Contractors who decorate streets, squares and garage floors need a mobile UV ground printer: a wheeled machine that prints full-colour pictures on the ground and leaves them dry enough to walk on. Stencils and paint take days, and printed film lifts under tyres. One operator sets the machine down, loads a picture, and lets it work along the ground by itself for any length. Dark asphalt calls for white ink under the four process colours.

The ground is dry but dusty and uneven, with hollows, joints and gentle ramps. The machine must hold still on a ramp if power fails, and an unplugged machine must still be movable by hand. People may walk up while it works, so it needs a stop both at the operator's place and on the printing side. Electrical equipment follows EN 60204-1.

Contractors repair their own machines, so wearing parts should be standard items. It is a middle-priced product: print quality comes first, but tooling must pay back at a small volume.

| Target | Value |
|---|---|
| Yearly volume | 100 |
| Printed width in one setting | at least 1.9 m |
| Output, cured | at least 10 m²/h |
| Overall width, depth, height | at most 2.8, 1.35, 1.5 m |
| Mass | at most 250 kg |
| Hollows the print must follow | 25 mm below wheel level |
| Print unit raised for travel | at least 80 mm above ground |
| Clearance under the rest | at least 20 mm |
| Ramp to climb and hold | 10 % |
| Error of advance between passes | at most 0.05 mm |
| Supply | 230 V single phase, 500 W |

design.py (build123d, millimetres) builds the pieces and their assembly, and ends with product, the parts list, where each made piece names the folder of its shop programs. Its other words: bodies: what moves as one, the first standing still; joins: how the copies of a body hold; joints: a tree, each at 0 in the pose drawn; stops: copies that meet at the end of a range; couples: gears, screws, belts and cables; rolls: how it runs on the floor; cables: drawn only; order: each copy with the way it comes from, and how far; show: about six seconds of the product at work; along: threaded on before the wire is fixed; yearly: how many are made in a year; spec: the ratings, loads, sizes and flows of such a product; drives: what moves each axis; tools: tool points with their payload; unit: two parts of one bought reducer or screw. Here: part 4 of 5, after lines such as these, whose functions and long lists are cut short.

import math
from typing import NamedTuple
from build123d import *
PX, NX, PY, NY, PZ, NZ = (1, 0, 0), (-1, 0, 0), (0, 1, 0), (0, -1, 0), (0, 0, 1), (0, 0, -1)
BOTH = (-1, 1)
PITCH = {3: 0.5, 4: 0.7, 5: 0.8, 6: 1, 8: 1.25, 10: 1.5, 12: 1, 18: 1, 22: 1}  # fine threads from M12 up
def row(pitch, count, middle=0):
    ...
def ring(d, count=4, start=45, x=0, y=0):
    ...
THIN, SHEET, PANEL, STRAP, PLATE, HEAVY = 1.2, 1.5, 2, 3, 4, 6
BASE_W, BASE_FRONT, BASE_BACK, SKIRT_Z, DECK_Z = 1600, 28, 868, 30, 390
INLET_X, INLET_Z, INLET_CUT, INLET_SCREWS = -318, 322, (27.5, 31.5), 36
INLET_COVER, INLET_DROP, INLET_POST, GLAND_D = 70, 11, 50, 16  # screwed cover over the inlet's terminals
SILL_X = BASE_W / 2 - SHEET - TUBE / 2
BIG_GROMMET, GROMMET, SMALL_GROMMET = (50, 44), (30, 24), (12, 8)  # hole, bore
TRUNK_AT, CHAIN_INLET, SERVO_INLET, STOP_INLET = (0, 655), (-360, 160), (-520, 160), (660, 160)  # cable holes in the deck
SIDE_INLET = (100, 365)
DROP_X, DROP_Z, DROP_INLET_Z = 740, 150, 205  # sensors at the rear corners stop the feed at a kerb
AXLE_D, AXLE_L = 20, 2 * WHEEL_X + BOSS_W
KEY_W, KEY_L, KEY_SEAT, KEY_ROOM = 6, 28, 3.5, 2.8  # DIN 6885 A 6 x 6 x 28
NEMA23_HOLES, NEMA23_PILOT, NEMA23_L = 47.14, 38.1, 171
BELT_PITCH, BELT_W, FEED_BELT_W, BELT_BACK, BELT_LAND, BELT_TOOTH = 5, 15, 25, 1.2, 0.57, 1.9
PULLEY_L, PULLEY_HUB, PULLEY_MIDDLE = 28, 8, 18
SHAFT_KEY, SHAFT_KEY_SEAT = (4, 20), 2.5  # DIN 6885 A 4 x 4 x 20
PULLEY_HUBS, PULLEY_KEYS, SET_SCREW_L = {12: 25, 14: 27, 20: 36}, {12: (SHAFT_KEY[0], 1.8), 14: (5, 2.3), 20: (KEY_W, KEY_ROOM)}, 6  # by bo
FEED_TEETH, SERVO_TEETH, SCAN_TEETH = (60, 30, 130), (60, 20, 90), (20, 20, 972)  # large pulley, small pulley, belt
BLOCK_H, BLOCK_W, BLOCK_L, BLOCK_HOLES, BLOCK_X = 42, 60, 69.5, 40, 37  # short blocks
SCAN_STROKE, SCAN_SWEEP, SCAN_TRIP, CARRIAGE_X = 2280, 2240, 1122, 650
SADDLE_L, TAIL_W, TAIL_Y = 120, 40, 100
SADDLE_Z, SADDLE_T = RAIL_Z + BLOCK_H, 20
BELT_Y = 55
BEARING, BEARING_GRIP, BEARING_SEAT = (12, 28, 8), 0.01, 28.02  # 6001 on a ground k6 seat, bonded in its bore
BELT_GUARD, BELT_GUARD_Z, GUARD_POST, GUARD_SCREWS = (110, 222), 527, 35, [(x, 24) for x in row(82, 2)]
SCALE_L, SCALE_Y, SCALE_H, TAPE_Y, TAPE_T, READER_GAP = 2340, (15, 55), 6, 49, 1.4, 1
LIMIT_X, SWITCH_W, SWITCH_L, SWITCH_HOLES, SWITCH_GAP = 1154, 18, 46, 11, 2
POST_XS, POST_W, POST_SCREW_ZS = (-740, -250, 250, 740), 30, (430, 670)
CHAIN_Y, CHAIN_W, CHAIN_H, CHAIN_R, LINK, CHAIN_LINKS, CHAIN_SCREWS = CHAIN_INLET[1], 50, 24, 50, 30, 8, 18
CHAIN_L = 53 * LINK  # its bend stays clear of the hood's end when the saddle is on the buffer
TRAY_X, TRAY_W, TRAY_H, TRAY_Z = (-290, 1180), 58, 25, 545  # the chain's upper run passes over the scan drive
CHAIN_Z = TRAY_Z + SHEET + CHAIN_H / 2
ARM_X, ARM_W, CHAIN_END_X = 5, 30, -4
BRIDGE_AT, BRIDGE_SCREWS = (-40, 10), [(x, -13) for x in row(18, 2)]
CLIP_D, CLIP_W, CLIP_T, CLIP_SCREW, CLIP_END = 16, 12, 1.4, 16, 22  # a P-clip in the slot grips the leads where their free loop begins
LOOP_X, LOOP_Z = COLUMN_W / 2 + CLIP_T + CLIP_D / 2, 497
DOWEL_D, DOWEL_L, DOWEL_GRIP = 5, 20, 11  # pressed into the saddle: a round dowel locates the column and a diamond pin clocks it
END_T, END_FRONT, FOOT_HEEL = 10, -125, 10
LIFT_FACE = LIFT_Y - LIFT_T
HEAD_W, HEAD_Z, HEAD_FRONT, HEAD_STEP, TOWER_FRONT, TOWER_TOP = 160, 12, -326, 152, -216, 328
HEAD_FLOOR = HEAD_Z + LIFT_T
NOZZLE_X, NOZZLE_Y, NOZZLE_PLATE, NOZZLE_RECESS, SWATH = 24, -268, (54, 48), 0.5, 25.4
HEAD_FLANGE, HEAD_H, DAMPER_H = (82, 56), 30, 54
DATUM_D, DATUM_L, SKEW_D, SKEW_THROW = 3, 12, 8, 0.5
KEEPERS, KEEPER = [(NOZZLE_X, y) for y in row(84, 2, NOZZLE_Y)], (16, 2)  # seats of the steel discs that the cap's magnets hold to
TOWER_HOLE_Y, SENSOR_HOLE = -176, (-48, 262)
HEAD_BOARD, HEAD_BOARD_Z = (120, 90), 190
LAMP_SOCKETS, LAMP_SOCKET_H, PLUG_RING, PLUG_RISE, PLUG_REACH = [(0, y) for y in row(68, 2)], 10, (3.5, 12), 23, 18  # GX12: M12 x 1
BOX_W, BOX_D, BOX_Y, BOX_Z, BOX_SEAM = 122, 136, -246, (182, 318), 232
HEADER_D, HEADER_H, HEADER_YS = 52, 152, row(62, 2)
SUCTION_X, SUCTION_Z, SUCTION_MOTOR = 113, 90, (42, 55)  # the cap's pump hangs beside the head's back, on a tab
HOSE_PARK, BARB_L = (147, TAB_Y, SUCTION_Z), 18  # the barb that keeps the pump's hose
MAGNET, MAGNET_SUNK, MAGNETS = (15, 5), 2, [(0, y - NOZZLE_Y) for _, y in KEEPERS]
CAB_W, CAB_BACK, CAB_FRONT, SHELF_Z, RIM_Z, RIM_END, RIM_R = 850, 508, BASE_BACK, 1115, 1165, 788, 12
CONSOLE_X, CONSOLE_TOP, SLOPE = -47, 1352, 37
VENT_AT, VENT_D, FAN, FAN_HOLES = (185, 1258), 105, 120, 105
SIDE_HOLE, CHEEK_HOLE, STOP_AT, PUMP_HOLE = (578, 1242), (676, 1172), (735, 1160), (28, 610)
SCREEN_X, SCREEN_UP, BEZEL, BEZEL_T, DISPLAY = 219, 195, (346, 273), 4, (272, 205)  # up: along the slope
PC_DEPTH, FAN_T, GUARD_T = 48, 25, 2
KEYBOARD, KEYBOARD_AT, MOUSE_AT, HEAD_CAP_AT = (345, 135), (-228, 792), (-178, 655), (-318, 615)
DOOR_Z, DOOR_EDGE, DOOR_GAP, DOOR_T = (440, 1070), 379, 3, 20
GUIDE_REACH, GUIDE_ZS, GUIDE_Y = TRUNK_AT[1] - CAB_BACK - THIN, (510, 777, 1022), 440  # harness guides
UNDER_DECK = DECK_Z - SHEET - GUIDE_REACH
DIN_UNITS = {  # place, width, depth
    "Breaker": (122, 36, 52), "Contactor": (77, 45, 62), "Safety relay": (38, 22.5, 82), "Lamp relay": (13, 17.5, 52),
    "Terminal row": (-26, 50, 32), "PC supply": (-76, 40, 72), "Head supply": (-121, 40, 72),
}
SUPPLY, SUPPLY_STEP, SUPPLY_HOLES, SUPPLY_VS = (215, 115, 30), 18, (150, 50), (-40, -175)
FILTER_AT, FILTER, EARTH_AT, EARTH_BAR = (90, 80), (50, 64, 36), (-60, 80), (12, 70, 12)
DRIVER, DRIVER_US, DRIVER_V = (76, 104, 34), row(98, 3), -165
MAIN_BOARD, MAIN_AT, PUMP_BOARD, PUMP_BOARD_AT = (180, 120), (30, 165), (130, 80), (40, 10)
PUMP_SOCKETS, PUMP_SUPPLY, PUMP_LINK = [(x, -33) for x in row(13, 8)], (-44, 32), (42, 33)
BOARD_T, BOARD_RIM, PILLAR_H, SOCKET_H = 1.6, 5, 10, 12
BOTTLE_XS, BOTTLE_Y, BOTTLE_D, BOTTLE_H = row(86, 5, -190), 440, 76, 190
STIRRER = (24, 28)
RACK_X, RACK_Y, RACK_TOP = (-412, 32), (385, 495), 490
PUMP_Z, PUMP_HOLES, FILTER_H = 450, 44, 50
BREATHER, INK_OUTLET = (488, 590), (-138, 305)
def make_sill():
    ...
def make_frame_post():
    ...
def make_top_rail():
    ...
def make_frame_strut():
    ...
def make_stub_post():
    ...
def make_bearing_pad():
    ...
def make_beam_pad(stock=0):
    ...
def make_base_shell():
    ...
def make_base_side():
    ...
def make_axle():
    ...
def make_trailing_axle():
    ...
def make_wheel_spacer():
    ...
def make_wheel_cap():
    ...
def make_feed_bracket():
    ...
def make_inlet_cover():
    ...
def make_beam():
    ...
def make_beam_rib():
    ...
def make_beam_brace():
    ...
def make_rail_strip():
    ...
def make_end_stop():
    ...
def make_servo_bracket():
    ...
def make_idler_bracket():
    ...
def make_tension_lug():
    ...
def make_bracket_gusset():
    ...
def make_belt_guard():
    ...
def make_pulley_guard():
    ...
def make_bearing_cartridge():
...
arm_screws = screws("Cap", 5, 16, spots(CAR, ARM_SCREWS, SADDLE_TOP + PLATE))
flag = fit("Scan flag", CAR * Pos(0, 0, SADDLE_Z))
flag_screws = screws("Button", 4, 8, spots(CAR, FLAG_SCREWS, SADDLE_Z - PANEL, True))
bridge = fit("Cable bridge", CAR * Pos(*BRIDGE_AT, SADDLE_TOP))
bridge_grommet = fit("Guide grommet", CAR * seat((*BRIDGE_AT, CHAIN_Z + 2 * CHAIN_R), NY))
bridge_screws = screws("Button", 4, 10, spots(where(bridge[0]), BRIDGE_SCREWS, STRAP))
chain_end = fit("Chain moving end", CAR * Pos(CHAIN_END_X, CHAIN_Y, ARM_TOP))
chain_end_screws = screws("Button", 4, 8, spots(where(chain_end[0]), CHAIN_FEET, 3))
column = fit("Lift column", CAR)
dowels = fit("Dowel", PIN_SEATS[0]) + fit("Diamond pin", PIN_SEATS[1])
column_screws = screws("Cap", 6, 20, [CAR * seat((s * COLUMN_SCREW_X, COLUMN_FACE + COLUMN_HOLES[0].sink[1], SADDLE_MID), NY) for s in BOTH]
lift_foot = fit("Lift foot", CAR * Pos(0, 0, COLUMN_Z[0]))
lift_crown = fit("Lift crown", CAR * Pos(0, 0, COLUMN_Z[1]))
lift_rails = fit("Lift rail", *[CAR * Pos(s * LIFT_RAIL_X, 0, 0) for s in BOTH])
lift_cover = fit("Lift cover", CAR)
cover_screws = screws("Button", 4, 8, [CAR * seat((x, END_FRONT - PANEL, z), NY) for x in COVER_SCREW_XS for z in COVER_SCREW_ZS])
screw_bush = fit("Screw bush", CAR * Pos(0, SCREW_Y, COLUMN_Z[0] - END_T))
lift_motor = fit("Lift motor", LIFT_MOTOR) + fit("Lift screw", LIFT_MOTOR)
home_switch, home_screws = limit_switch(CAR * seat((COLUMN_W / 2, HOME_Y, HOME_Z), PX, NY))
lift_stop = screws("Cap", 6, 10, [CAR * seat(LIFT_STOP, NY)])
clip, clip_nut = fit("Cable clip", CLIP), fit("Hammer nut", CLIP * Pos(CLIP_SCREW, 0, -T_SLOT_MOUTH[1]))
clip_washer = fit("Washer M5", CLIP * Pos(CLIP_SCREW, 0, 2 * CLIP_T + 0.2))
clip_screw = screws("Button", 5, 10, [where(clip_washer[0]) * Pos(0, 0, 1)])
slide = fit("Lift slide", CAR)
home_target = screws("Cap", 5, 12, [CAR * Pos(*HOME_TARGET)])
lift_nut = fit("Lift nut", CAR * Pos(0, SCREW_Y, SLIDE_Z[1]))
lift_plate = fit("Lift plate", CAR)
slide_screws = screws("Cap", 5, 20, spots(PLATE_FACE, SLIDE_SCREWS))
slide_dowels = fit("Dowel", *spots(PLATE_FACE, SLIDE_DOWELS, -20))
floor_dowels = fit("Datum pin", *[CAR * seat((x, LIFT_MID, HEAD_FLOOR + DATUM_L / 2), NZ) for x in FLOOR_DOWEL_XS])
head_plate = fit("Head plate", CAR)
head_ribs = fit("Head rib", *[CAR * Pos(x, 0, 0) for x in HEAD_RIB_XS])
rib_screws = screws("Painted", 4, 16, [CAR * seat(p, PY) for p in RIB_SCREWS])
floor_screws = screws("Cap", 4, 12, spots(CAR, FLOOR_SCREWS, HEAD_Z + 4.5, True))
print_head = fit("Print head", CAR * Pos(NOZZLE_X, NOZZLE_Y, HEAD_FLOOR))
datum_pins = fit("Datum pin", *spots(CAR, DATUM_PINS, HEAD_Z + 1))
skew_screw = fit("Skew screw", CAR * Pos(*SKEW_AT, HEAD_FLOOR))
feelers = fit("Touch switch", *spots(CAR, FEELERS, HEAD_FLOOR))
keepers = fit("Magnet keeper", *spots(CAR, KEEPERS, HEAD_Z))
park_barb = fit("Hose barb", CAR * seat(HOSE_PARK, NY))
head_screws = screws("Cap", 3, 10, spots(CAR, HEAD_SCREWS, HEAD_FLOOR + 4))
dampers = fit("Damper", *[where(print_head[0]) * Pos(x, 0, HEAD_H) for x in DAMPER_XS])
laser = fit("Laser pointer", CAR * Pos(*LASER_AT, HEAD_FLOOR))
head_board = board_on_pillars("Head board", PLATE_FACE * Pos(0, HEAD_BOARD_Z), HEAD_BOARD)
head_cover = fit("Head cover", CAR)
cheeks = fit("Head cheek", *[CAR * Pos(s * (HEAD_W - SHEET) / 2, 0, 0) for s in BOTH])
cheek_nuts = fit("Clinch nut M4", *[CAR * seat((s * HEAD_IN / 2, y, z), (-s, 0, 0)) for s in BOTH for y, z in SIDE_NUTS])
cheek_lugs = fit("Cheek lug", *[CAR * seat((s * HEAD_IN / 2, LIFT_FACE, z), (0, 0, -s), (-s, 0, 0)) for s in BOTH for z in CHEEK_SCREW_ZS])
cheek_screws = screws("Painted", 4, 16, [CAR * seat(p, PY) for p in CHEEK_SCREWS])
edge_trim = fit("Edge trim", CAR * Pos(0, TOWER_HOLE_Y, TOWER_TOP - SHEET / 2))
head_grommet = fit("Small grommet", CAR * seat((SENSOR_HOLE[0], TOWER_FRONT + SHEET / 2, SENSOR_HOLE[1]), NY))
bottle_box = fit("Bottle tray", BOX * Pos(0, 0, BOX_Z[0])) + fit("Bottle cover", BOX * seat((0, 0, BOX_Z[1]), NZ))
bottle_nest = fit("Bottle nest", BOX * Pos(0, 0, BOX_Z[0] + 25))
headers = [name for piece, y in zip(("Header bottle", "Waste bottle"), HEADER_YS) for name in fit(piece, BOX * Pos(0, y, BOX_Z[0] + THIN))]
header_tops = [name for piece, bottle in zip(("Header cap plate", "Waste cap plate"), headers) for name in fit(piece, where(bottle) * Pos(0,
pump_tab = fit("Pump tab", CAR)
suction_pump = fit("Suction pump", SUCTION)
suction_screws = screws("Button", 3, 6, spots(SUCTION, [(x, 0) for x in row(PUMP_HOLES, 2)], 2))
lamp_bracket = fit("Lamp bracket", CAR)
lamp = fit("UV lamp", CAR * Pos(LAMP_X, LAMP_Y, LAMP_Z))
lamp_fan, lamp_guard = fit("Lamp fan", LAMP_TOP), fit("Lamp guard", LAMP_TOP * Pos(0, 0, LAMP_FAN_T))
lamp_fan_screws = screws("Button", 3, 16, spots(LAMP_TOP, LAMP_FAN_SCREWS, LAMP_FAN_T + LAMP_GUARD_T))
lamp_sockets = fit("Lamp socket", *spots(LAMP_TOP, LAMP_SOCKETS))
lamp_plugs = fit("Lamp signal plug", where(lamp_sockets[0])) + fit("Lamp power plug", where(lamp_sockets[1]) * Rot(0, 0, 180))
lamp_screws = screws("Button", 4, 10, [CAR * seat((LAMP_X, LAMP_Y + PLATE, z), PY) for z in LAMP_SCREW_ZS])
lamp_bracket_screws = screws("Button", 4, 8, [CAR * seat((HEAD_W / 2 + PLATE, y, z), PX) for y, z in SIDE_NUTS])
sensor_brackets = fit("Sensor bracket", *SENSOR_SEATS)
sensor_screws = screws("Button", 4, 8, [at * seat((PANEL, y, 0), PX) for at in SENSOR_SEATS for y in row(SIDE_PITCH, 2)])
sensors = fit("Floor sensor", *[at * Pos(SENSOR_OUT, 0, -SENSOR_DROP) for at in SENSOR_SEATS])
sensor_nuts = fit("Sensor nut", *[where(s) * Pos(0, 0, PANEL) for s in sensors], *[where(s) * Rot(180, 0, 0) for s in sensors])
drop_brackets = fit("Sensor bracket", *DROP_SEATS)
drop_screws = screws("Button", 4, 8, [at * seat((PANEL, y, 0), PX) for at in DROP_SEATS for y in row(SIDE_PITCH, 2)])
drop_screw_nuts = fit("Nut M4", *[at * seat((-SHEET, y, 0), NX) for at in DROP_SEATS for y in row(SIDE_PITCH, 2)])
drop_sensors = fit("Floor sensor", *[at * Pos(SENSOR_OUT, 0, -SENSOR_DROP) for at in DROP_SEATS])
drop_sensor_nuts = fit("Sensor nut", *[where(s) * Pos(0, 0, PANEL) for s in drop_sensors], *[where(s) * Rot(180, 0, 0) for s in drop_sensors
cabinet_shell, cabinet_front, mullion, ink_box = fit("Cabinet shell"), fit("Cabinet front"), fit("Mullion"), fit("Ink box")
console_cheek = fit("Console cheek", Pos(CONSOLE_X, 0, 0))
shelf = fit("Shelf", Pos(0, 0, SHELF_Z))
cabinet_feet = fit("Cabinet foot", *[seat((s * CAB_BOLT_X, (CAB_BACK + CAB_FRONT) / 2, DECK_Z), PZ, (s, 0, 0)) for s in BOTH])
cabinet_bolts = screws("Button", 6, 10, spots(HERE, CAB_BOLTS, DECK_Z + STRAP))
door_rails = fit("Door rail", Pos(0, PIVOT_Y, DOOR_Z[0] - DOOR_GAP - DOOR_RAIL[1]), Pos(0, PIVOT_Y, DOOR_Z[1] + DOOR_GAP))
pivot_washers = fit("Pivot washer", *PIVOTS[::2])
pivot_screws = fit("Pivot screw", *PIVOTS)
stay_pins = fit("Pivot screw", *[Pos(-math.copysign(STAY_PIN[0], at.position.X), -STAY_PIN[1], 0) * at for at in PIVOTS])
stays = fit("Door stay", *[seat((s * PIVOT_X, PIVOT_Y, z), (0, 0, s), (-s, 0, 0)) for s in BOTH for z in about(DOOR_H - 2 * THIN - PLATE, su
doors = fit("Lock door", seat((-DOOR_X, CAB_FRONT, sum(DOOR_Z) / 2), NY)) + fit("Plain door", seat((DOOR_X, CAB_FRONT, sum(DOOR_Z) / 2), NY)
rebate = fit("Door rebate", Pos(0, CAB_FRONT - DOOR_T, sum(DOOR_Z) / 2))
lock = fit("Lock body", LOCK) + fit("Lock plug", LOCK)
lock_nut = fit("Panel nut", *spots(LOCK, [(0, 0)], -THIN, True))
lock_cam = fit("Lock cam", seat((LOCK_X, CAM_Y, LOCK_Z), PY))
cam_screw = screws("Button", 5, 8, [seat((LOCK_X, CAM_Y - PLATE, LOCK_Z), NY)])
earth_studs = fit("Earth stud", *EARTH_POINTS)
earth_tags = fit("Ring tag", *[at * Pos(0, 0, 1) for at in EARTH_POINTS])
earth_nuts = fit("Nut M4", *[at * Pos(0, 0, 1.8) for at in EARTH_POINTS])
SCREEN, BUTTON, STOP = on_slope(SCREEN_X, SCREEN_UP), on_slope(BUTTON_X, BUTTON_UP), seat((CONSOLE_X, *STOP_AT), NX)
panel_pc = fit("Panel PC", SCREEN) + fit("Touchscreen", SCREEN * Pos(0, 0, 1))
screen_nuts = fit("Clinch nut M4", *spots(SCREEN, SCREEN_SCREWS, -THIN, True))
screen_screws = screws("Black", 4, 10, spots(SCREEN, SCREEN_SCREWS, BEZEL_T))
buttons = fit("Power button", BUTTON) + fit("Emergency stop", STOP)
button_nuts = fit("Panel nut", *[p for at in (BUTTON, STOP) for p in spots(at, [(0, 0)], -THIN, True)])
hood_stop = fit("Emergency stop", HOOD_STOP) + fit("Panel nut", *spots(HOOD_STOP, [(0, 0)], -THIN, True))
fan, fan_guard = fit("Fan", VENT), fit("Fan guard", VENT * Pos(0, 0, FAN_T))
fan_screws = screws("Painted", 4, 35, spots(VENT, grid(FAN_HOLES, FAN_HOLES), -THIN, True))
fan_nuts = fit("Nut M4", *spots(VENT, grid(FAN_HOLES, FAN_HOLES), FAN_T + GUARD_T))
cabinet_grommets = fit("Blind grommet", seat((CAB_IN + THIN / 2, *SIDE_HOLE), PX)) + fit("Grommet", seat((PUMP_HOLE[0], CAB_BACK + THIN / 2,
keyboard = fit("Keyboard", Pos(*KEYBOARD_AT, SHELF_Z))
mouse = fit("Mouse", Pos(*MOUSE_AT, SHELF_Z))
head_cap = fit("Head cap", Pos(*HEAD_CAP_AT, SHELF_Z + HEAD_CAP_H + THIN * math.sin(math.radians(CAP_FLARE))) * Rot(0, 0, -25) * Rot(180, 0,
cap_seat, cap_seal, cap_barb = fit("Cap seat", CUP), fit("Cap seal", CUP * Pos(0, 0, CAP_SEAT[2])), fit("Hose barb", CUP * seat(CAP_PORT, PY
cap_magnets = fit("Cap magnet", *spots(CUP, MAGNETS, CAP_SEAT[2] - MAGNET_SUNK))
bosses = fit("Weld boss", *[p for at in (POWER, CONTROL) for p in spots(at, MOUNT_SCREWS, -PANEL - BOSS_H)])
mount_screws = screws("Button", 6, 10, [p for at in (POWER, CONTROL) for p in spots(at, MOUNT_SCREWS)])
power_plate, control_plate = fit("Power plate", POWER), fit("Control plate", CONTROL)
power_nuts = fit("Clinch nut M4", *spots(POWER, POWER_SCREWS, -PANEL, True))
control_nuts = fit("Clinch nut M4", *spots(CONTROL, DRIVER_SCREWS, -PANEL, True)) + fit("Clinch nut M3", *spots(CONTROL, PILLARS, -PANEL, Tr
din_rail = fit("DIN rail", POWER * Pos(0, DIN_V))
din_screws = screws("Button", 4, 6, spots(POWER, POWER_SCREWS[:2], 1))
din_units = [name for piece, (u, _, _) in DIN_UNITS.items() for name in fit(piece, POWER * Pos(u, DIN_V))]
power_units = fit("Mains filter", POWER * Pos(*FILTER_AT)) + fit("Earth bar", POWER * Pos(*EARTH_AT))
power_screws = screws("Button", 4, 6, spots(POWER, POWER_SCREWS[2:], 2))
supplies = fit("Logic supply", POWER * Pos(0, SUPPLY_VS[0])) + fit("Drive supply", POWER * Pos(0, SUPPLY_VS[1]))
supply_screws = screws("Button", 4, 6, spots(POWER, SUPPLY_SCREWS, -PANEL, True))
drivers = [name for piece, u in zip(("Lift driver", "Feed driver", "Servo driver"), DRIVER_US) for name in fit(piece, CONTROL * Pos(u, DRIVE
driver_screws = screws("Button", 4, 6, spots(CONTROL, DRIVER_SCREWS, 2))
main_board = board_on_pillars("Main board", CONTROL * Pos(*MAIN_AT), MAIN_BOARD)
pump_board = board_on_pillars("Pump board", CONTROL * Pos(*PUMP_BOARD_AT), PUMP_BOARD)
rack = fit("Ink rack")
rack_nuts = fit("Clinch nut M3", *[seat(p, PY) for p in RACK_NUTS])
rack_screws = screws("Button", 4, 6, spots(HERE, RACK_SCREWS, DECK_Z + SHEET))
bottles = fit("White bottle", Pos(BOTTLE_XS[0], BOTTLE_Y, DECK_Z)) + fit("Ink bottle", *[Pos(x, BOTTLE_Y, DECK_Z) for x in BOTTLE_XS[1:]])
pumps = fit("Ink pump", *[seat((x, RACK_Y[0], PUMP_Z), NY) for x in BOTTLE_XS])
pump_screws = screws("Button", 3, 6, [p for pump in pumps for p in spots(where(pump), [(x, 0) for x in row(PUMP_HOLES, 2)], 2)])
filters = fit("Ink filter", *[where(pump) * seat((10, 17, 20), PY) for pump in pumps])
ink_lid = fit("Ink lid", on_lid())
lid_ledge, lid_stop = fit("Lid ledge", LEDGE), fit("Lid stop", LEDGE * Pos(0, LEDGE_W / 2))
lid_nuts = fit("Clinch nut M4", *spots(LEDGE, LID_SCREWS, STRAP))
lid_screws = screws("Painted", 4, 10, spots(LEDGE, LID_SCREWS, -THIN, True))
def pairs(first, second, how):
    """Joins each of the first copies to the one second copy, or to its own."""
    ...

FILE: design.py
# Frames are MIG-welded, sheet seams TIG-stitched and dressed, weld nuts and studs resistance-welded.
# Set screws and all screws on carriage and head take medium threadlocker, the wheel screws a nylon patch; glue on bearings is retaining compound.
JOINS = [
    *pairs(frame_posts, sills, "weld"), *pairs(frame_posts, top_rails * len(sills), "weld"), *pairs(bearing_pads, sills + sills[:2], "weld"), *pairs(feed_pad, sills[:1], "weld"),
    *pairs(top_rails + base_sides + hood_posts + guides[:1], base_shell, "weld"), *pairs(base_sides, sills[:2], "weld"), *pairs(tray_brackets, hood_posts[1:], "weld"),
    *pairs(top_rails[:2], strut, "weld"), *pairs(beam_pads + stub_post, top_rails[:1], "weld"), *pairs(beam_pads, [frame_posts[0], *stub_post, frame_posts[3]], "weld"),
    *pairs(cabinet_nuts + deck_nuts, base_shell, "press"), *pairs(deck_grommets, base_shell, "snap"), *pairs(side_grommets, base_sides, "snap"),
    ["Reducer input-1", "Feed rotor-1", "clamp"],
    *pairs(ribs + cleats + braces + strip, beam, "weld"), *pairs(lug, idler_end["bracket"], "weld"), *pairs(tape, scale_bar, "glue"), *pairs(hood_ends + hood_stiffener, hood, "weld"),
    *[join for end in (drive_end, idler_end) for join in pairs(end["gusset"], end["bracket"], "weld") + pairs(end["inners"], end["shaft"], "press") + pairs(end["outers"], end["cartridge"], "glue")],
    *pairs(dowels, saddle, "press"), *pairs(dampers, print_head, "press"),
    *pairs(slide_dowels, slide, "press"), *pairs(floor_dowels, lift_plate, "press"), *pairs(datum_pins, head_plate, "press"), *pairs(keepers, head_plate, "glue"),
    *pairs(cheeks, head_cover, "weld"), *pairs(bottle_box + pump_tab, cheeks[1:], "weld"), *pairs(cheek_lugs, cheeks, "weld"), *pairs(cheek_nuts, cheeks, "press"), *pairs(head_grommet, head_cover, "snap"), *pairs(edge_trim, head_cover, "glue"),
    *pairs(bottle_nest, bottle_box[:1], "weld"), *pairs(headers, bottle_box[:1], "rests"), *pairs(guide_grommets + bridge_grommet, guides + bridge, "snap"),
    *pairs(power_nuts, power_plate, "press"), *pairs(control_nuts, control_plate, "press"), *pairs(rack_nuts, rack, "press"), *pairs(stays, doors, "weld"),
    *pairs(cabinet_front + shelf + console_cheek + cabinet_feet + ink_box + door_rails + bosses + guides[1:], cabinet_shell, "weld"), *pairs(door_rails + shelf + console_cheek + cabinet_feet, cabinet_front, "weld"), *pairs(door_rails, mullion, "weld"),
    *pairs(screen_nuts, cabinet_front, "press"), *pairs(lid_nuts, lid_ledge, "press"), *pairs(lid_ledge + lid_stop, ink_box + ink_lid, "weld"), *pairs(cabinet_grommets, cabinet_shell * 2 + console_cheek, "snap"),
    *pairs(earth_studs, doors + cabinet_feet[1:] + top_rails[2:], "weld"), *pairs(rebate, doors[1:], "weld"), *pairs(din_units, din_rail, "snap"),
    *pairs(filters, pumps, "press"), *pairs(bottles, base_shell, "rests"), *pairs(keyboard + mouse + head_cap, shelf, "rests"), [*panel_pc, "glue"],
    *pairs(cap_seal + cap_magnets + head_cap, cap_seat, "glue"),
]

BODIES = {
    "frame": base_shell,
    "drive axle": sum(axles[0].values(), axle_key + axle_pulley + axle_grub),
    "trailing axle": sum(axles[1].values(), []),
    "feed output": reducer[2:] + feed_pulley + feed_grub,
    "feed rotor": reducer[1:2] + feed_motor[1:],
    "scan shaft": sum((drive_end[k] for k in ("shaft", "inners", "pulley", "grub", "keys")), large_pulley + large_grub),
    "servo rotor": servo[1:] + servo_pulley + servo_grub,
    "idler": sum((idler_end[k] for k in ("shaft", "inners", "pulley", "grub")), []),
    "carriage": [
        *saddle, *blocks, *saddle_screws, *reader, *reader_screws, *clamp, *clamp_screws, *arm, *arm_screws, *chain_end, *chain_end_screws, *column, *dowels, *column_screws,
        *lift_foot, *lift_crown, *lift_rails, *lift_cover, *cover_screws, *screw_bush, lift_motor[0], *home_switch, *home_screws, *lift_stop,
        *flag, *flag_screws, *bridge, *bridge_grommet, *bridge_screws, *nipples, *clip, *clip_nut, *clip_washer, *clip_screw],
    "lift screw": lift_motor[1:],
    "head": [
        *slide, *lift_nut, *lift_plate, *slide_screws, *head_plate, *floor_screws, *print_head, *head_screws, *dampers, *laser, *sum(head_board, []),
        *head_cover, *cheeks, *cheek_lugs, *cheek_nuts, *cheek_screws, *head_grommet, *edge_trim, *bottle_box, *bottle_nest, *headers, *header_tops, *lamp_bracket, *lamp, *lamp_screws, *lamp_bracket_screws,
        *sensor_brackets, *sensor_screws, *sensors, *sensor_nuts, *home_target, *head_ribs, *rib_screws, *lamp_fan, *lamp_guard, *lamp_fan_screws, *lamp_sockets, *lamp_plugs,
        *slide_dowels, *floor_dowels, *datum_pins, *skew_screw, *feelers, *keepers, *park_barb, *pump_tab, *suction_pump, *suction_screws],
    "lock door": [doors[0], *stays[:2], lock[0], *lock_nut, earth_studs[0], earth_tags[0], earth_nuts[0]],
    "plain door": [doors[1], *stays[2:], *rebate, earth_studs[1], earth_tags[1], earth_nuts[1]],
    "lock cam": lock[1:] + lock_cam + cam_screw,
}


# Cables and ink tubes

CABLES = []
CABLE_LANES, TUBE_LANES, DROP_Y = row(7, 5), row(5.6, 6), -25


def lead(d, finish, *stretches):
    """A cable along corner points, which are rounded to five diameters or more where there is room. Each stretch is a body and its corners."""
    corners = [(body, Vector(p)) for body, *points in stretches for p in points]
    legs = [b[1] - a[1] for a, b in zip(corners, corners[1:])]
    rooms = [leg.length * (0.9 if k in (0, len(legs) - 1) else 0.48) for k, leg in enumerate(legs)]
    through = [(*corners[0], legs[0])]
    for k, (body, p) in enumerate(corners[1:-1]):
        a, b = legs[k].normalized(), legs[k + 1].normalized()
        back = min(max(5 * d * math.tan(math.radians(a.get_angle(b)) / 2), 2 * d), *rooms[k:k + 2])
        through += [(body, p - a * back, a), (body, p + b * back, b)]
    through.append((*corners[-1], legs[-1]))
    CABLES.append({"d": d, "finish": finish, "through": [[body, [round(v, 1) for v in p], [round(v, 3) for v in way.normalized()]] for body, p, way in through]})


def port(copy, x, y, z):
    return (where(copy) * Pos(x, y, z)).position


def din_port(piece, end, x=0):
    return port(f"{piece}-1", x, 35 * end, DIN_UNITS[piece][2])


def supply_port(k, terminal):
    return port(supplies[k], 8 - SUPPLY[0] / 2, row(14, 7)[terminal], SUPPLY_STEP)


def driver_port(k, terminal):
    return port(drivers[k], row(12, 6)[terminal], DRIVER[1] / 2 - 8, DRIVER[2])


def main_port(k):
    return port("Main board-1", row(20, 8)[k % 8], (MAIN_BOARD[1] / 2 - 5) * (1 if k > 7 else -1), SOCKET_H)


def trunk(lane, z):
    """The harness runs upright between the two mounting plates, in twelve lanes."""
    return Vector(row(9, 4, TRUNK_AT[0])[lane % 4], row(9, 3, TRUNK_AT[1])[lane // 4 % 3], z)


def to_trunk(p, lane):
    return [p, (p.X, trunk(lane, 0).Y, p.Z), trunk(lane, p.Z)]


def wire(d, finish, a, b):
    """From terminal to terminal on the mounting plates."""
    lane = len(CABLES)
    first, second = to_trunk(a, lane), to_trunk(b, lane)
    near = abs(a.Z - b.Z) < 8 * d or (a - b).length < 160
    lead(d, finish, ("frame", *first[:3 - near], *second[:3 - near][::-1]))


def to_base(p, lane):
    return [*to_trunk(p, lane), trunk(lane, UNDER_DECK + TRUNK_AT[1] - trunk(lane, 0).Y)]


def below_deck(p, lane):
    """Down into the base, and forward through the guide under the deck."""
    way = to_base(p, lane)
    return [*way, (way[-1].X, GUIDE_Y - 40, way[-1].Z)]

def from_console(place, x, y, depth, lane, p):
    return [(place * Pos(x, y, -depth)).position, (place * Pos(x, y, -depth - 32)).position, trunk(lane, SHELF_Z - 45), *to_trunk(p, lane)[::-1]]


def riding(*points):
    return [(CARRIAGE_X + x, y, z) for x, y, z in points]


def rolling(side, layer):
    """The drag chain's bend, which rolls half as far as the carriage runs."""
    x, r, z = (CHAIN_L - math.pi * CHAIN_R + POST_XS[1] + CARRIAGE_X + CHAIN_END_X) / 2 + 10, CHAIN_R - layer, CHAIN_Z + CHAIN_R
    return [(a, CHAIN_Y + side, b) for a, b in ring(2 * r / math.cos(math.pi / 8), 8, -67.5, x, z)[:4]]


def through_chain(side, layer):
    """Up through the deck, along the drag chain and forward through the bridge: the corners on the frame, and on the carriage."""
    (x, y), z = CHAIN_INLET, CHAIN_Z + 2 * CHAIN_R - layer
    fixed = [(x - layer, y + side, UNDER_DECK), (x - layer, y + side, CHAIN_Z + layer), *rolling(side, layer)]
    return fixed, riding((BRIDGE_AT[0] - side, y + side, z), (BRIDGE_AT[0] - side, DROP_Y + layer, z))


def in_clip(k, d):
    """Ten leads lie against the clip's band, round the head's supply cable."""
    return ring(CLIP_D - d, 10, 0, LOOP_X, LOOP_Z)[k]


def loop_to_head(side, layer, x, z):
    """Down to the clip, and in a free loop under the hood's lip into the head's tower: the corners on the carriage, and on the head."""
    y = TOWER_HOLE_Y + side
    return riding((x, DROP_Y + layer, z), (x, y, z)), riding((140 - layer, y, 415), (10 + layer, y, TOWER_TOP + 32 - layer))


def into_tower(y, socket):
    return riding((-10, TOWER_HOLE_Y + y, TOWER_TOP + 55), (-10, TOWER_HOLE_Y + y, TOWER_TOP - 25)) + head_socket(socket)


def head_socket(x):
    y, z = LIFT_FACE - PILLAR_H - 7, HEAD_BOARD_Z + HEAD_BOARD[1] / 2
    return riding((x, y, z + 28), (x, y, z))


SHEATH, GREY, RED, EARTH, TUBING = "black rubber", "grey plastic", "red plastic", "green plastic", "black plastic"

lead(7, SHEATH, ("frame", *to_base(din_port("Breaker", 1), 9), (INLET_X, BASE_BACK - 120, INLET_Z), port(inlet[0], 0, 0, -28)))
wire(5, SHEATH, din_port("Breaker", -1), port("Mains filter-1", 0, 24, FILTER[2]))
wire(5, SHEATH, port("Mains filter-1", 0, -24, FILTER[2]), din_port("Terminal row", -1, 18))
wire(4, SHEATH, din_port("Terminal row", 1, -18), din_port("PC supply", 1))
wire(4, SHEATH, din_port("Contactor", -1, 8), din_port("Head supply", 1))
wire(4, SHEATH, din_port("Terminal row", 1, 6), din_port("Contactor", 1, 15))
wire(5, SHEATH, din_port("Terminal row", -1, 6), supply_port(0, 6))
wire(5, SHEATH, din_port("Contactor", -1, 15), supply_port(1, 6))
wire(3, EARTH, din_port("Terminal row", -1, -18), port("Earth bar-1", 0, 30, EARTH_BAR[2]))
lead(3, EARTH, ("frame", *to_base(port("Earth bar-1", 0, -30, EARTH_BAR[2]), 8), port(earth_tags[3], 100, 0, 2), port(earth_tags[3], 16, 0, 2)))
for k, tag in enumerate(earth_tags[:3]):
    start, clear = port(tag, 16, 0, 2), port(tag, 50, 0, 2)
    way = to_trunk(Vector(clear.X, 0, DOOR_Z[0] + 40), k)[1:] + to_trunk(port("Earth bar-1", 0, 20 * k - 20, EARTH_BAR[2]), k)[::-1]
    lead(3, EARTH, (("lock door", "plain door", "frame")[k], start, clear), ("frame", *way))
wire(4, RED, supply_port(0, 0), main_port(0))
wire(4, RED, din_port("Contactor", -1, -15), port("Pump board-1", *PUMP_SUPPLY, BOARD_T))
wire(4, RED, supply_port(0, 2), din_port("Contactor", 1))
wire(4, RED, supply_port(0, 3), din_port("Safety relay", -1, 6))
wire(4, GREY, din_port("Safety relay", -1), din_port("Contactor", 1, -15))  # coil and mirror contact
wire(4, GREY, din_port("Safety relay", -1, -6), main_port(12))
wire(5, RED, din_port("Contactor", -1), din_port("Lamp relay", 1, 4))
wire(4, GREY, main_port(13), din_port("Lamp relay", 1, -4))  # lamp enable
wire(4, RED, din_port("Contactor", -1, -7), driver_port(1, 5))
wire(4, RED, din_port("Head supply", -1), main_port(8))
wire(4, GREY, main_port(1), port("Pump board-1", *PUMP_LINK, BOARD_T))
for k in range(3):
    wire(5, RED, supply_port(1, k), driver_port(k, 0))
    wire(4, GREY, main_port(2 + k), driver_port(k, 1))
lead(4, RED, ("frame", *from_console(SCREEN, 20, -80, PC_DEPTH, 3, din_port("PC supply", -1))))
lead(5, "blue plastic", ("frame", *from_console(SCREEN, -20, -80, PC_DEPTH, 7, main_port(9))))
lead(3, GREY, ("frame", *from_console(BUTTON, -5, 0, 30, 10, main_port(10))))
lead(3, GREY, ("frame", *from_console(BUTTON, 5, 0, 30, 1, din_port("Safety relay", 1, -7))))  # reset
lead(4, RED, ("frame", *from_console(STOP, 0, 0, 40, 0, din_port("Safety relay", 1))))
(x, y), back, z = STOP_INLET, port(hood_stop[0], 0, 0, -60), TRAY_Z - 8
way = [(x, y, UNDER_DECK), (x, y, DECK_Z + 28), (back.X, y, DECK_Z + 28), (back.X, y, z), (back.X, BELT_Y + 25, z), back, port(hood_stop[0], 0, 0, -40)]
lead(4, RED, ("frame", *below_deck(din_port("Safety relay", 1, 7), 11), *way))
lead(4, SHEATH, ("frame", port(fan[0], 40, -FAN / 2, 15), port(fan[0], 40, -FAN, 15), trunk(2, SHELF_Z - 45), *to_trunk(port("Pump board-1", *PUMP_SOCKETS[5], BOARD_T), 2)[::-1]))
for side, start in (
    (1, [port(keyboard[0], 110, -KEYBOARD[1] / 2, 6), port(keyboard[0], 110, -KEYBOARD[1] / 2 - 30, 6)]),
    (-1, [port(mouse[0], 0, -54, 6), port(mouse[0], 0, -100, 6), port(mouse[0], 60, -100, 6)]),
):
    y, z = CHEEK_HOLE[0] + 4 * side, CHEEK_HOLE[1]
    usb = [(SCREEN * Pos(115 + 12 * side, -40, -PC_DEPTH - out)).position for out in (40, 0)]
    lead(4, SHEATH, ("frame", *start, (CONSOLE_X - 70, y - 10, z + 35), (CONSOLE_X - 28, y, z), (CONSOLE_X + 45, y, z), *usb))

for lane, terminal, d, z in ((0, 2, 6, 48), (5, 4, 4, 30), (1, 3, 5, 12)):  # phases, brake, encoder
    plug = port(feed_motor[0], 0, 36, z - NEMA23_L)
    lead(d, SHEATH, ("frame", *below_deck(driver_port(1, terminal), lane), (plug.X, plug.Y, UNDER_DECK), plug))
for lane, terminal, d, z, side in ((4, 2, 6, -62, -5), (8, 3, 5, -90, 5)):
    plug, out, (x, y) = port(servo[0], 9, 36, z), port(servo[0], 43 + side, 36, z), SERVO_INLET
    rise = [(out.X, y + 14 + side, DECK_Z + 28), (out.X, y + 14 + side, plug.Z + 34)]
    lead(d, SHEATH, ("frame", *below_deck(driver_port(2, terminal), lane), (x, y + side, UNDER_DECK), (x, y + side, DECK_Z + 28), *rise, out, plug))
for k, s in enumerate(BOTH):
    start, (y, z) = port(limits[k][0][0], -s * SWITCH_W / 2, 8, 9), SIDE_INLET
    way = [(s * (SILL_X - 160), y + 60, UNDER_DECK), (s * (SILL_X - 70), y, z), (s * (SILL_X + 120), y, z), start - Vector(s * 60, 0, 0), start]
    lead(4, GREY, ("frame", *below_deck(main_port(5 + k), 2 + k), *way))
for k, s in enumerate(BOTH):
    top = port(drop_sensors[k], 0, 0, 30)
    lead(4, SHEATH, ("frame", *to_base(main_port(14 + k), 10 + k), (s * DROP_X, BASE_BACK - 75, DROP_INLET_Z), (s * DROP_X, top.Y, DROP_INLET_Z), top))

for lane, d, source, drop, socket, held in ((CABLE_LANES[4], 3, main_port(7), 5, 20, in_clip(4, 3)), (CABLE_LANES[3], 6, main_port(11), 6, 40, (LOOP_X, LOOP_Z))):
    (fixed, moving), (top, loop) = through_chain(lane, -3), loop_to_head(lane, -3, *held)
    lead(d, SHEATH, ("frame", *below_deck(source, drop), *fixed), ("carriage", *moving, *top), ("head", *loop, (*loop[-1][:2], TOWER_TOP - 25), *head_socket(socket)))
(fixed, moving), plug = through_chain(CABLE_LANES[1], -3), port(lift_motor[0], 0, -26, -42)
lead(5, SHEATH, ("frame", *below_deck(driver_port(0, 2), 7), *fixed), ("carriage", *moving, plug + Vector(0, 35, 0), plug))
(fixed, moving), (top, loop), plug = through_chain(CABLE_LANES[2], -3), loop_to_head(CABLE_LANES[2], -3, *in_clip(3, 5)), port(lamp_plugs[1], PLUG_REACH, 0, PLUG_RISE)
down = [(plug.X - 20, TOWER_FRONT - 8, TOWER_TOP + 10), plug - Vector(20, 0, 0), plug]  # in the corner between tower and bottle box
lead(5, SHEATH, ("frame", *below_deck(din_port("Lamp relay", -1), 10), *fixed), ("carriage", *moving, *top), ("head", loop[0], *down))
(fixed, moving), (top, loop) = through_chain(CABLE_LANES[0], -3), loop_to_head(CABLE_LANES[0], -3, *in_clip(2, 4))
behind, plug = BOX_Y + BOX_D / 2 + 12, port(suction_pump[0], 0, 0, 32)
down = [*riding((SUCTION_X, behind, TOWER_TOP), (SUCTION_X, behind, BOX_Z[0] - 10)), plug + Vector(0, -22, 45), plug + Vector(0, -22, 0), plug]
lead(4, GREY, ("frame", *below_deck(port("Pump board-1", *PUMP_SOCKETS[7], BOARD_T), 9), *fixed), ("carriage", *moving, *top), ("head", loop[0], *down))
(x, z), plug = PUMP_HOLE, port(bottles[0], 0, STIRRER[0] / 2, BOTTLE_H + 20)
way = [trunk(6, z + 6), (x, CAB_BACK + 50, z + 6), (x, CAB_BACK - 22, z + 6), (plug.X, CAB_BACK - 22, plug.Z), plug]
lead(4, GREY, ("frame", *to_trunk(port("Pump board-1", *PUMP_SOCKETS[6], BOARD_T), 6), *way))


def to_damper(k, x, y):
    inlet = port(dampers[k], 0, 0, DAMPER_H)
    return [(x, y, TOWER_TOP - 30), (inlet.X, TOWER_FRONT + 22, TOWER_TOP - 80), (inlet.X, TOWER_FRONT + 22, inlet.Z + 24), inlet + Vector(0, 0, 24), inlet]


def over_bottle(k, x, y, up=22):
    return [port(headers[k], x, y, HEADER_H + z) for z in (0.5, up)]


def ink_line(k, start, z, end):
    """A tube from the ink box, which it crosses at z, through the chain; with no end given it runs to a damper."""
    (x, y), (fixed, moving), (top, loop) = ring(14, 6, 0, *INK_OUTLET)[k], through_chain(TUBE_LANES[k], 4), loop_to_head(TUBE_LANES[k], 4, *in_clip(-k, 4))
    on_head = [loop[0], *end] if end else [*loop, *to_damper(k - 1, *loop[-1][:2])]
    lead(4, TUBING, ("frame", *start, (start[-1].X, y, z), (x, y, z), (x, y, UNDER_DECK), *fixed), ("carriage", *moving, *top), ("head", *on_head))


for k, (bottle, pump, capsule) in enumerate(zip(bottles, pumps, filters)):
    plug, x = port(pump, 0, 0, 32), PUMP_HOLE[0] + row(4, 5)[k]
    y = plug.Y - 16 - 4 * k
    way = [trunk(k, PUMP_HOLE[1]), (x, CAB_BACK + 50, PUMP_HOLE[1]), (x, CAB_BACK - 28, PUMP_HOLE[1]), (x, y, RACK_TOP + 25), (x, y, plug.Z), (plug.X, y, plug.Z), plug]
    lead(4, GREY, ("frame", *to_trunk(port("Pump board-1", *PUMP_SOCKETS[k], BOARD_T), k), *way))
    y, z = (0, BOTTLE_H - 1) if k else (-20, BOTTLE_H)
    lead(4, TUBING, ("frame", port(bottle, 0, y, z), port(bottle, 0, y, z + 28), port(pump, -10, 118, 20), port(pump, -10, 26, 20)))
    outlet = port(capsule, 0, 0, FILTER_H)
    ink_line(k, [outlet, outlet + Vector(0, 0, 22)], outlet.Z + 14 - 5 * k, None if k else over_bottle(0, 10, 6, 35)[::-1])
ink_line(5, [port(bottles[0], 20, 0, BOTTLE_H + up) for up in (0, 26)], RACK_TOP + 50, over_bottle(0, 10, -6, 35)[::-1])  # white returns to its bottle
for k in range(2):
    x, y = CARRIAGE_X - 2, TOWER_HOLE_Y - 14 + 7 * k
    lead(4, TUBING, ("head", *over_bottle(0, -10, 12 * k - 6), (x, y, TOWER_TOP + 40), *to_damper(4 + k, x, y)))
    lead(3, SHEATH, ("head", *over_bottle(k, 0, 14), *into_tower(12 * k - 4, 6 - 20 * k)))  # float switches
outlet, waste = port(suction_pump[0], -10, 26, 20), over_bottle(1, -8, 0)
lead(4, TUBING, ("head", outlet, (outlet.X, outlet.Y, waste[1].Z), *waste[::-1]))
start, tip, ahead = port(suction_pump[0], 10, 26, 20), port(park_barb[0], 0, 0, BARB_L), port(park_barb[0], 0, 0, BARB_L + 80)
lead(4, TUBING, ("head", start, start + Vector(0, 0, 34), (ahead.X, ahead.Y, start.Z + 34), ahead, tip))  # this end is moved to the cap's barb
for s in BOTH:  # the side bands of the chain's rolling length
    side = s * (CHAIN_W / 2 - 2)
    lead(8, TUBING, ("frame", port(chain_start[0], CHAIN_LINKS * LINK + 13, side, CHAIN_H / 2), *rolling(side, 0)), ("carriage", port(chain_end[0], LINK + 13, side, CHAIN_H / 2)))
for x in (0, 40):
    socket = port("Head board-1", x, -HEAD_BOARD[1] / 2, 7)
    lead(1, "white plastic", ("head", socket, (socket.X, socket.Y, HEAD_FLOOR + 18), port(print_head[0], x - NOZZLE_X, 25, 18)))
for unit, z, x in ((laser[0], 32, -40), (feelers[0], 22, -20), (feelers[1], 22, 20)):
    socket, top = port("Head board-1", x, -HEAD_BOARD[1] / 2, 7), port(unit, 0, 0, 92)
    lead(4, GREY, ("head", port(unit, 0, 0, z), top, (socket.X, socket.Y, top.Z), socket))
x, z, ahead = *SENSOR_HOLE, TOWER_FRONT - 22
top = port(sensors[0], 0, 0, 105)
lead(4, SHEATH, ("head", port(sensors[0], 0, 0, 30), top, (top.X, ahead, top.Z + 20), *riding((x, ahead, top.Z + 20), (x, ahead, z), (x, TOWER_FRONT + 25, z)), *head_socket(x + 4)))
top = port(sensors[1], 0, 0, 70)
lead(4, SHEATH, ("head", port(sensors[1], 0, 0, 30), top, (top.X, behind, top.Z), (top.X, behind, TOWER_TOP + 55), *into_tower(8, 0)))
plug, out = [port(lamp_plugs[0], PLUG_REACH + x, 0, PLUG_RISE) for x in (0, 25)]
lead(4, SHEATH, ("head", plug, out, (out.X, behind, out.Z), (out.X, behind, TOWER_TOP + 55), *into_tower(13, 10)))
x, y, z, (clip_x, clip_z) = 48, BLOCK_W / 2 + 3, SADDLE_Z - 26, in_clip(1, 3)
way = riding((TAIL_W / 2, TAPE_Y, z), (x - 12, TAPE_Y, z), (x, y, z + 12), (x, y, LOOP_Z - 16), (clip_x, DROP_Y, clip_z), (clip_x, TOWER_HOLE_Y, clip_z))
lead(3, SHEATH, ("carriage", *way), ("head", *riding((150, TOWER_HOLE_Y, 420)), *into_tower(0, -20)))
start = port(home_switch[0], 0, -5, 9)
lead(3, SHEATH, ("carriage", start, start + Vector(0, 0, 16), start + Vector(0, -78, 16)), ("head", *riding((128, TOWER_HOLE_Y - 8, 420)), *into_tower(-8, -36)))


def copies(piece, shape):
    return [place * shape for place in PLACES[piece]]

if __name__ == "__main__":
    assembly = Compound(children=[
        *copies("Sill", make_sill()),  # Sill
        *copies("Frame post", make_frame_post()),  # Frame post
        *copies("Top rail", make_top_rail()),  # Top rail
        *copies("Frame strut", make_frame_strut()),  # Frame strut
        *copies("Stub post", make_stub_post()),  # Stub post
        *copies("Bearing pad", make_bearing_pad()),  # Bearing pad
        *copies("Base shell", make_base_shell()),  # Base shell
        *copies("Base side", make_base_side()),  # Base side
        *copies("Beam pad", make_beam_pad()),  # Beam pad
        *copies("Hood post", make_hood_post()),  # Hood post
        *copies("Tray bracket", make_tray_bracket()),  # Tray bracket
        *copies("Clinch nut M6", make_clinch_nut(6)),  # Clinch nut M6
        *copies("Clinch nut M4", make_clinch_nut(4)),  # Clinch nut M4
        *copies("Large grommet", make_grommet(*BIG_GROMMET)),  # Large grommet
        *copies("Grommet", make_grommet(*GROMMET)),  # Grommet
        *copies("Small grommet", make_grommet(*SMALL_GROMMET)),  # Small grommet
        *copies("Mains inlet", make_mains_inlet()),  # Mains inlet
        *copies("Inlet cover", make_inlet_cover()),  # Inlet cover
        *copies("Inlet pillar", make_pillar(INLET_POST)),  # Inlet pillar
        *copies("Cable gland", make_cable_gland()),  # Cable gland
        *copies("Gland nut", make_nut(GLAND_D, 22, 5)),  # Gland nut
        *copies("Nut M3", make_nut(3, 5.5, 2.4)),  # Nut M3
        *copies("Harness guide", make_harness_guide()),  # Harness guide
        *copies("Guide grommet", make_grommet(*BIG_GROMMET, STRAP)),  # Guide grommet
        *copies("Pillow insert", make_pillow_insert()),  # Pillow insert
        *copies("Axle", make_axle()),  # Axle
        *copies("Trailing axle", make_trailing_axle()),  # Trailing axle
        *copies("Bearing set screw", make_set_screw(6)),  # Bearing set screw
        *copies("Wheel spacer", make_wheel_spacer()),  # Wheel spacer
        *copies("Key", make_key(KEY_W, KEY_L)),  # Key
        *copies("Wheel hub", make_wheel_hub()),  # Wheel hub
        *copies("Tyre", make_tyre()),  # Tyre
        *copies("Wheel cap", make_wheel_cap()),  # Wheel cap
        *copies("Pillow block", make_pillow_block()),  # Pillow block
        *copies("Washer M10", make_sleeve(10.5, 20, 2)),  # Washer M10
        *copies("Axle pulley", make_pulley(FEED_TEETH[0], AXLE_D, FEED_BELT_W)),  # Axle pulley
        *copies("Set screw", make_set_screw(5)),  # Set screw
        *copies("Feed bracket", make_feed_bracket()),  # Feed bracket
        *copies("Feed reducer", make_feed_reducer()),  # Feed reducer
        *copies("Reducer input", make_reducer_input()),  # Reducer input
        *copies("Reducer output", make_keyed_shaft(40, 35)),  # Reducer output
        *copies("Feed motor", make_feed_motor()),  # Feed motor
        *copies("Feed rotor", make_feed_rotor()),  # Feed rotor
        *copies("Feed pulley", make_pulley(FEED_TEETH[1], 14, FEED_BELT_W)),  # Feed pulley
        *copies("Feed belt", make_belt(*FEED_TEETH, FEED_BELT_W)),  # Feed belt
        *copies("Beam", make_beam()),  # Beam
        *copies("Beam rib", make_beam_rib()),  # Beam rib
        *copies("Beam brace", make_beam_brace()),  # Beam brace
        *copies("Hood cleat", make_hood_cleat()),  # Hood cleat
        *copies("Rail strip", make_rail_strip()),  # Rail strip
        *copies("Scan rail", make_scan_rail()),  # Scan rail
        *copies("End stop", make_end_stop()),  # End stop
        *copies("Buffer", make_buffer()),  # Buffer
        *copies("Scale bar", make_scale_bar()),  # Scale bar
        *copies("Magnetic tape", make_slab(SCALE_L - 12, 10, TAPE_T)),  # Magnetic tape
        *copies("Limit switch", make_limit_switch()),  # Limit switch
        *copies("Scan pulley", make_pulley(SCAN_TEETH[0], BEARING[0])),  # Scan pulley
        *copies("Servo bracket", make_servo_bracket()),  # Servo bracket
        *copies("Bracket gusset", make_bracket_gusset()),  # Bracket gusset
        *copies("Bearing cartridge", make_bearing_cartridge()),  # Bearing cartridge
        *copies("Bearing outer ring", make_sleeve(17.2, *BEARING[1:])),  # Bearing outer ring
        *copies("Bearing inner ring", make_sleeve(BEARING[0], 17.1, BEARING[2])),  # Bearing inner ring
        *copies("Drive shaft", make_drive_shaft()),  # Drive shaft
        *copies("Shaft key", make_key(*SHAFT_KEY)),  # Shaft key
        *copies("Washer M6", make_sleeve(6.4, 12, 1.6)),  # Washer M6
        *copies("Pulley guard", make_pulley_guard()),  # Pulley guard
        *copies("Idler bracket", make_idler_bracket()),  # Idler bracket
        *copies("Tension lug", make_tension_lug()),  # Tension lug
        *copies("Idler shaft", make_idler_shaft()),  # Idler shaft
        *copies("Scan servo", make_scan_servo()),  # Scan servo
        *copies("Servo rotor", make_keyed_shaft(70, 30)),  # Servo rotor
        *copies("Washer M5", make_sleeve(5.3, 10, 1)),  # Washer M5
        *copies("Nut M5", make_nut(5, 8, 4.7)),  # Nut M5
        *copies("Servo pulley", make_pulley(SERVO_TEETH[1], 14)),  # Servo pulley
        *copies("Reduction pulley", make_pulley(SERVO_TEETH[0], BEARING[0])),  # Reduction pulley
        *copies("Servo belt", make_belt(*SERVO_TEETH)),  # Servo belt
        *copies("Guard pillar", make_pillar(GUARD_POST)),  # Guard pillar
        *copies("Belt guard", make_belt_guard()),  # Belt guard
        *copies("Scan belt", make_belt(*SCAN_TEETH)),  # Scan belt
        *copies("Chain tray", make_chain_tray()),  # Chain tray
        *copies("Chain fixed end", make_chain_end(CHAIN_LINKS)),  # Chain fixed end
        *copies("Hood", make_hood()),  # Hood
        *copies("Hood end", make_hood_end()),  # Hood end
        *copies("Hood stop end", make_hood_stop_end()),  # Hood stop end
        *copies("Hood stiffener", make_hood_stiffener()),  # Hood stiffener
        *copies("Rail block", make_rail_block()),  # Rail block
        *copies("Grease nipple", make_grease_nipple()),  # Grease nipple
        *copies("Saddle", make_saddle()),  # Saddle
        *copies("Scale reader", make_scale_reader()),  # Scale reader
        *copies("Belt clamp", make_belt_clamp()),  # Belt clamp
        *copies("Chain arm", make_chain_arm()),  # Chain arm
        *copies("Scan flag", make_scan_flag()),  # Scan flag
        *copies("Cable bridge", make_cable_bridge()),  # Cable bridge
        *copies("Chain moving end", make_chain_end(1)),  # Chain moving end
        *copies("Lift column", make_lift_column()),  # Lift column
        *copies("Dowel", make_sleeve(0, DOWEL_D, DOWEL_L)),  # Dowel
        *copies("Diamond pin", make_diamond_pin()),  # Diamond pin
        *copies("Lift foot", make_lift_foot()),  # Lift foot
        *copies("Lift crown", make_lift_crown()),  # Lift crown
        *copies("Lift rail", make_lift_rail()),  # Lift rail
        *copies("Lift cover", make_lift_cover()),  # Lift cover
        *copies("Screw bush", make_sleeve(8, 12, END_T)),  # Screw bush
        *copies("Lift motor", make_lift_motor()),  # Lift motor
        *copies("Lift screw", make_lift_screw()),  # Lift screw
        *copies("Cable clip", make_cable_clip()),  # Cable clip
        *copies("Hammer nut", make_hammer_nut()),  # Hammer nut
        *copies("Lift slide", make_lift_slide()),  # Lift slide
        *copies("Lift nut", make_lift_nut()),  # Lift nut
        *copies("Lift plate", make_lift_plate()),  # Lift plate
        *copies("Head plate", make_head_plate()),  # Head plate
        *copies("Head rib", make_head_rib()),  # Head rib
        *copies("Print head", make_print_head()),  # Print head
        *copies("Datum pin", make_sleeve(0, DATUM_D, DATUM_L)),  # Datum pin
        *copies("Skew screw", make_skew_screw()),  # Skew screw
        *copies("Touch switch", make_touch_switch()),  # Touch switch
        *copies("Magnet keeper", make_sleeve(0, MAGNET[0], KEEPER[1])),  # Magnet keeper
        *copies("Hose barb", make_hose_barb()),  # Hose barb
        *copies("Damper", make_damper()),  # Damper
        *copies("Laser pointer", make_laser_pointer()),  # Laser pointer
        *copies("Board pillar", make_pillar(PILLAR_H)),  # Board pillar
        *copies("Head board", make_kit_board(HEAD_BOARD)),  # Head board
        *copies("Head cover", make_head_cover()),  # Head cover
        *copies("Head cheek", make_head_cheek()),  # Head cheek
        *copies("Cheek lug", make_cheek_lug()),  # Cheek lug
        *copies("Edge trim", make_edge_trim()),  # Edge trim
        *copies("Bottle tray", make_bottle_tray()),  # Bottle tray
        *copies("Bottle cover", make_bottle_cover()),  # Bottle cover
        *copies("Bottle nest", make_bottle_nest()),  # Bottle nest
        *copies("Header bottle", make_bottle(HEADER_D, HEADER_H, 60)),  # Header bottle
        *copies("Header cap plate", make_sleeve(0, 44, 1.5)),  # Header cap plate
        *copies("Waste bottle", make_bottle(HEADER_D, HEADER_H, 60)),  # Waste bottle
        *copies("Waste cap plate", make_sleeve(0, 44, 1.5)),  # Waste cap plate
        *copies("Pump tab", make_pump_tab()),  # Pump tab
        *copies("Suction pump", make_ink_pump(SUCTION_MOTOR)),  # Suction pump
        *copies("Lamp bracket", make_lamp_bracket()),  # Lamp bracket
        *copies("UV lamp", make_uv_lamp()),  # UV lamp
        *copies("Lamp fan", make_lamp_fan()),  # Lamp fan
        *copies("Lamp guard", make_lamp_guard()),  # Lamp guard
        *copies("Lamp socket", make_lamp_socket()),  # Lamp socket
        *copies("Lamp signal plug", make_lamp_plug()),  # Lamp signal plug
        *copies("Lamp power plug", make_lamp_plug()),  # Lamp power plug
        *copies("Sensor bracket", make_sensor_bracket()),  # Sensor bracket
        *copies("Floor sensor", make_floor_sensor()),  # Floor sensor
        *copies("Sensor nut", make_nut(18, 24, 4)),  # Sensor nut
        *copies("Cabinet shell", make_cabinet_shell()),  # Cabinet shell
        *copies("Cabinet front", make_cabinet_front()),  # Cabinet front
        *copies("Mullion", make_mullion()),  # Mullion
        *copies("Ink box", make_ink_box()),  # Ink box
        *copies("Console cheek", make_console_cheek()),  # Console cheek
        *copies("Shelf", make_shelf()),  # Shelf
        *copies("Cabinet foot", make_cabinet_foot()),  # Cabinet foot
        *copies("Door rail", make_door_rail()),  # Door rail
        *copies("Pivot washer", make_sleeve(6.2, 12, DOOR_GAP)),  # Pivot washer
        *copies("Pivot screw", make_pivot_screw()),  # Pivot screw
        *copies("Door stay", make_door_stay()),  # Door stay
        *copies("Lock door", make_lock_door()),  # Lock door
        *copies("Plain door", make_plain_door()),  # Plain door
        *copies("Door rebate", make_door_rebate()),  # Door rebate
        *copies("Lock body", make_lock_body()),  # Lock body
        *copies("Lock plug", make_lock_plug()),  # Lock plug
        *copies("Panel nut", make_nut(22, 27, 4)),  # Panel nut
        *copies("Lock cam", make_lock_cam()),  # Lock cam
        *copies("Earth stud", make_earth_stud()),  # Earth stud
        *copies("Ring tag", make_ring_tag()),  # Ring tag
        *copies("Nut M4", make_nut(4, 7, 3.2)),  # Nut M4
        *copies("Panel PC", make_panel_pc()),  # Panel PC
        *copies("Touchscreen", make_slab(*DISPLAY, 2)),  # Touchscreen
        *copies("Power button", make_power_button()),  # Power button
        *copies("Emergency stop", make_emergency_stop()),  # Emergency stop
        *copies("Fan", make_fan()),  # Fan
        *copies("Fan guard", make_fan_guard()),  # Fan guard
        *copies("Blind grommet", make_grommet(GROMMET[0], 0)),  # Blind grommet
        *copies("Keyboard", make_keyboard()),  # Keyboard
        *copies("Mouse", make_mouse()),  # Mouse
        *copies("Head cap", make_head_cap()),  # Head cap
        *copies("Cap seat", make_cap_seat()),  # Cap seat
        *copies("Cap magnet", make_sleeve(0, *MAGNET)),  # Cap magnet
        *copies("Cap seal", make_cap_seal()),  # Cap seal
        *copies("Weld boss", make_weld_boss()),  # Weld boss
        *copies("Power plate", make_power_plate()),  # Power plate
        *copies("Control plate", make_control_plate()),  # Control plate
        *copies("Clinch nut M3", make_clinch_nut(3)),  # Clinch nut M3
        *copies("DIN rail", make_din_rail()),  # DIN rail
        *copies("Breaker", make_din_unit("Breaker")),  # Breaker
        *copies("Contactor", make_din_unit("Contactor")),  # Contactor
        *copies("Safety relay", make_din_unit("Safety relay")),  # Safety relay
        *copies("Lamp relay", make_din_unit("Lamp relay")),  # Lamp relay
        *copies("Terminal row", make_din_unit("Terminal row")),  # Terminal row
        *copies("PC supply", make_din_unit("PC supply")),  # PC supply
        *copies("Head supply", make_din_unit("Head supply")),  # Head supply
        *copies("Mains filter", make_eared_unit(FILTER)),  # Mains filter
        *copies("Earth bar", make_eared_unit(EARTH_BAR)),  # Earth bar
        *copies("Logic supply", make_flat_supply()),  # Logic supply
        *copies("Drive supply", make_flat_supply()),  # Drive supply
        *copies("Lift driver", make_eared_unit(DRIVER)),  # Lift driver
        *copies("Feed driver", make_eared_unit(DRIVER)),  # Feed driver
        *copies("Servo driver", make_eared_unit(DRIVER)),  # Servo driver
        *copies("Main board", make_kit_board(MAIN_BOARD)),  # Main board
        *copies("Pump board", make_pump_board()),  # Pump board
        *copies("Ink rack", make_ink_rack()),  # Ink rack
        *copies("White bottle", make_bottle(BOTTLE_D, BOTTLE_H, 50, stirred=True)),  # White bottle
        *copies("Ink bottle", make_bottle(BOTTLE_D, BOTTLE_H, 50)),  # Ink bottle
        *copies("Ink pump", make_ink_pump()),  # Ink pump
        *copies("Ink filter", make_ink_filter()),  # Ink filter
        *copies("Ink lid", make_ink_lid()),  # Ink lid
        *copies("Lid ledge", make_lid_ledge()),  # Lid ledge
        *copies("Lid stop", make_lid_stop()),  # Lid stop
        *copies("Black screw M3x10", make_button_screw(3, 10)),  # Black screw M3x10
        *copies("Black screw M4x10", make_button_screw(4, 10)),  # Black screw M4x10
        *copies("Button screw M3x6", make_button_screw(3, 6)),  # Button screw M3x6
        *copies("Button screw M3x16", make_button_screw(3, 16)),  # Button screw M3x16
        *copies("Button screw M4x6", make_button_screw(4, 6)),  # Button screw M4x6
        *copies("Button screw M4x8", make_button_screw(4, 8)),  # Button screw M4x8
        *copies("Button screw M4x10", make_button_screw(4, 10)),  # Button screw M4x10
        *copies("Button screw M4x16", make_button_screw(4, 16)),  # Button screw M4x16
        *copies("Button screw M5x8", make_button_screw(5, 8)),  # Button screw M5x8
        *copies("Button screw M5x10", make_button_screw(5, 10)),  # Button screw M5x10
        *copies("Button screw M6x10", make_button_screw(6, 10)),  # Button screw M6x10
        *copies("Button screw M8x25", make_button_screw(8, 25)),  # Button screw M8x25
        *copies("Cap screw M3x10", make_cap_screw(3, 10)),  # Cap screw M3x10
        *copies("Cap screw M3x20", make_cap_screw(3, 20)),  # Cap screw M3x20
        *copies("Cap screw M3x25", make_cap_screw(3, 25)),  # Cap screw M3x25
        *copies("Cap screw M4x12", make_cap_screw(4, 12)),  # Cap screw M4x12
        *copies("Cap screw M4x20", make_cap_screw(4, 20)),  # Cap screw M4x20
        *copies("Cap screw M4x25", make_cap_screw(4, 25)),  # Cap screw M4x25
        *copies("Cap screw M5x12", make_cap_screw(5, 12)),  # Cap screw M5x12
        *copies("Cap screw M5x14", make_cap_screw(5, 14)),  # Cap screw M5x14
        *copies("Cap screw M5x16", make_cap_screw(5, 16)),  # Cap screw M5x16
        *copies("Cap screw M5x20", make_cap_screw(5, 20)),  # Cap screw M5x20
        *copies("Cap screw M5x50", make_cap_screw(5, 50)),  # Cap screw M5x50
        *copies("Cap screw M6x10", make_cap_screw(6, 10)),  # Cap screw M6x10
        *copies("Cap screw M6x20", make_cap_screw(6, 20)),  # Cap screw M6x20
        *copies("Cap screw M8x20", make_cap_screw(8, 20)),  # Cap screw M8x20
        *copies("Cap screw M8x30", make_cap_screw(8, 30)),  # Cap screw M8x30
        *copies("Cap screw M10x20", make_cap_screw(10, 20)),  # Cap screw M10x20
        *copies("Cap screw M10x30", make_cap_screw(10, 30)),  # Cap screw M10x30
        *copies("Painted screw M4x6", make_button_screw(4, 6)),  # Painted screw M4x6
        *copies("Painted screw M4x10", make_button_screw(4, 10)),  # Painted screw M4x10
        *copies("Painted screw M4x16", make_button_screw(4, 16)),  # Painted screw M4x16
        *copies("Painted screw M4x35", make_button_screw(4, 35)),  # Painted screw M4x35
        *copies("Painted screw M6x12", make_button_screw(6, 12)),  # Painted screw M6x12
        *copies("Painted screw M8x12", make_button_screw(8, 12)),  # Painted screw M8x12
    ])


def made(material, finish, *names):
    return {name: {"folder": name.lower().replace(" ", "_"), "material": material, "finish": finish} for name in names}


def bought(what, material, finish, grams, *threads):
    return {"bought": what, "material": material, "finish": finish, "grams": grams, **({"threads": sum(threads, [])} if threads else {})}


def thread(d, z0, z1, at=((0, 0),), male=False, pitch=None):
    return [{"male": male, "d": d, "pitch": pitch or PITCH[d], "from": [x, y, z0], "to": [x, y, z1]} for x, y in at]


def side_thread(d, points, along, depth):
    return [{"male": False, "d": d, "pitch": PITCH[d], "from": list(p), "to": [a + depth * b for a, b in zip(p, along)]} for p in points]


def tapped(table):
    return [side_thread(holes.d, holes.points, holes.along, holes.depth) for holes in table if holes.kind == "tap"]


def pulley_piece(teeth, bore, grams, width=BELT_W):
    hub = PULLEY_HUBS[bore]
    return bought(f"timing pulley HTD 5M, {teeth} teeth, {width} mm belt, bore {bore}, keyway", "aluminium", "aluminium", grams, side_thread(5, [(hub / 2, 0, PULLEY_HUB / 2)], NX, (hub - bore) / 2))
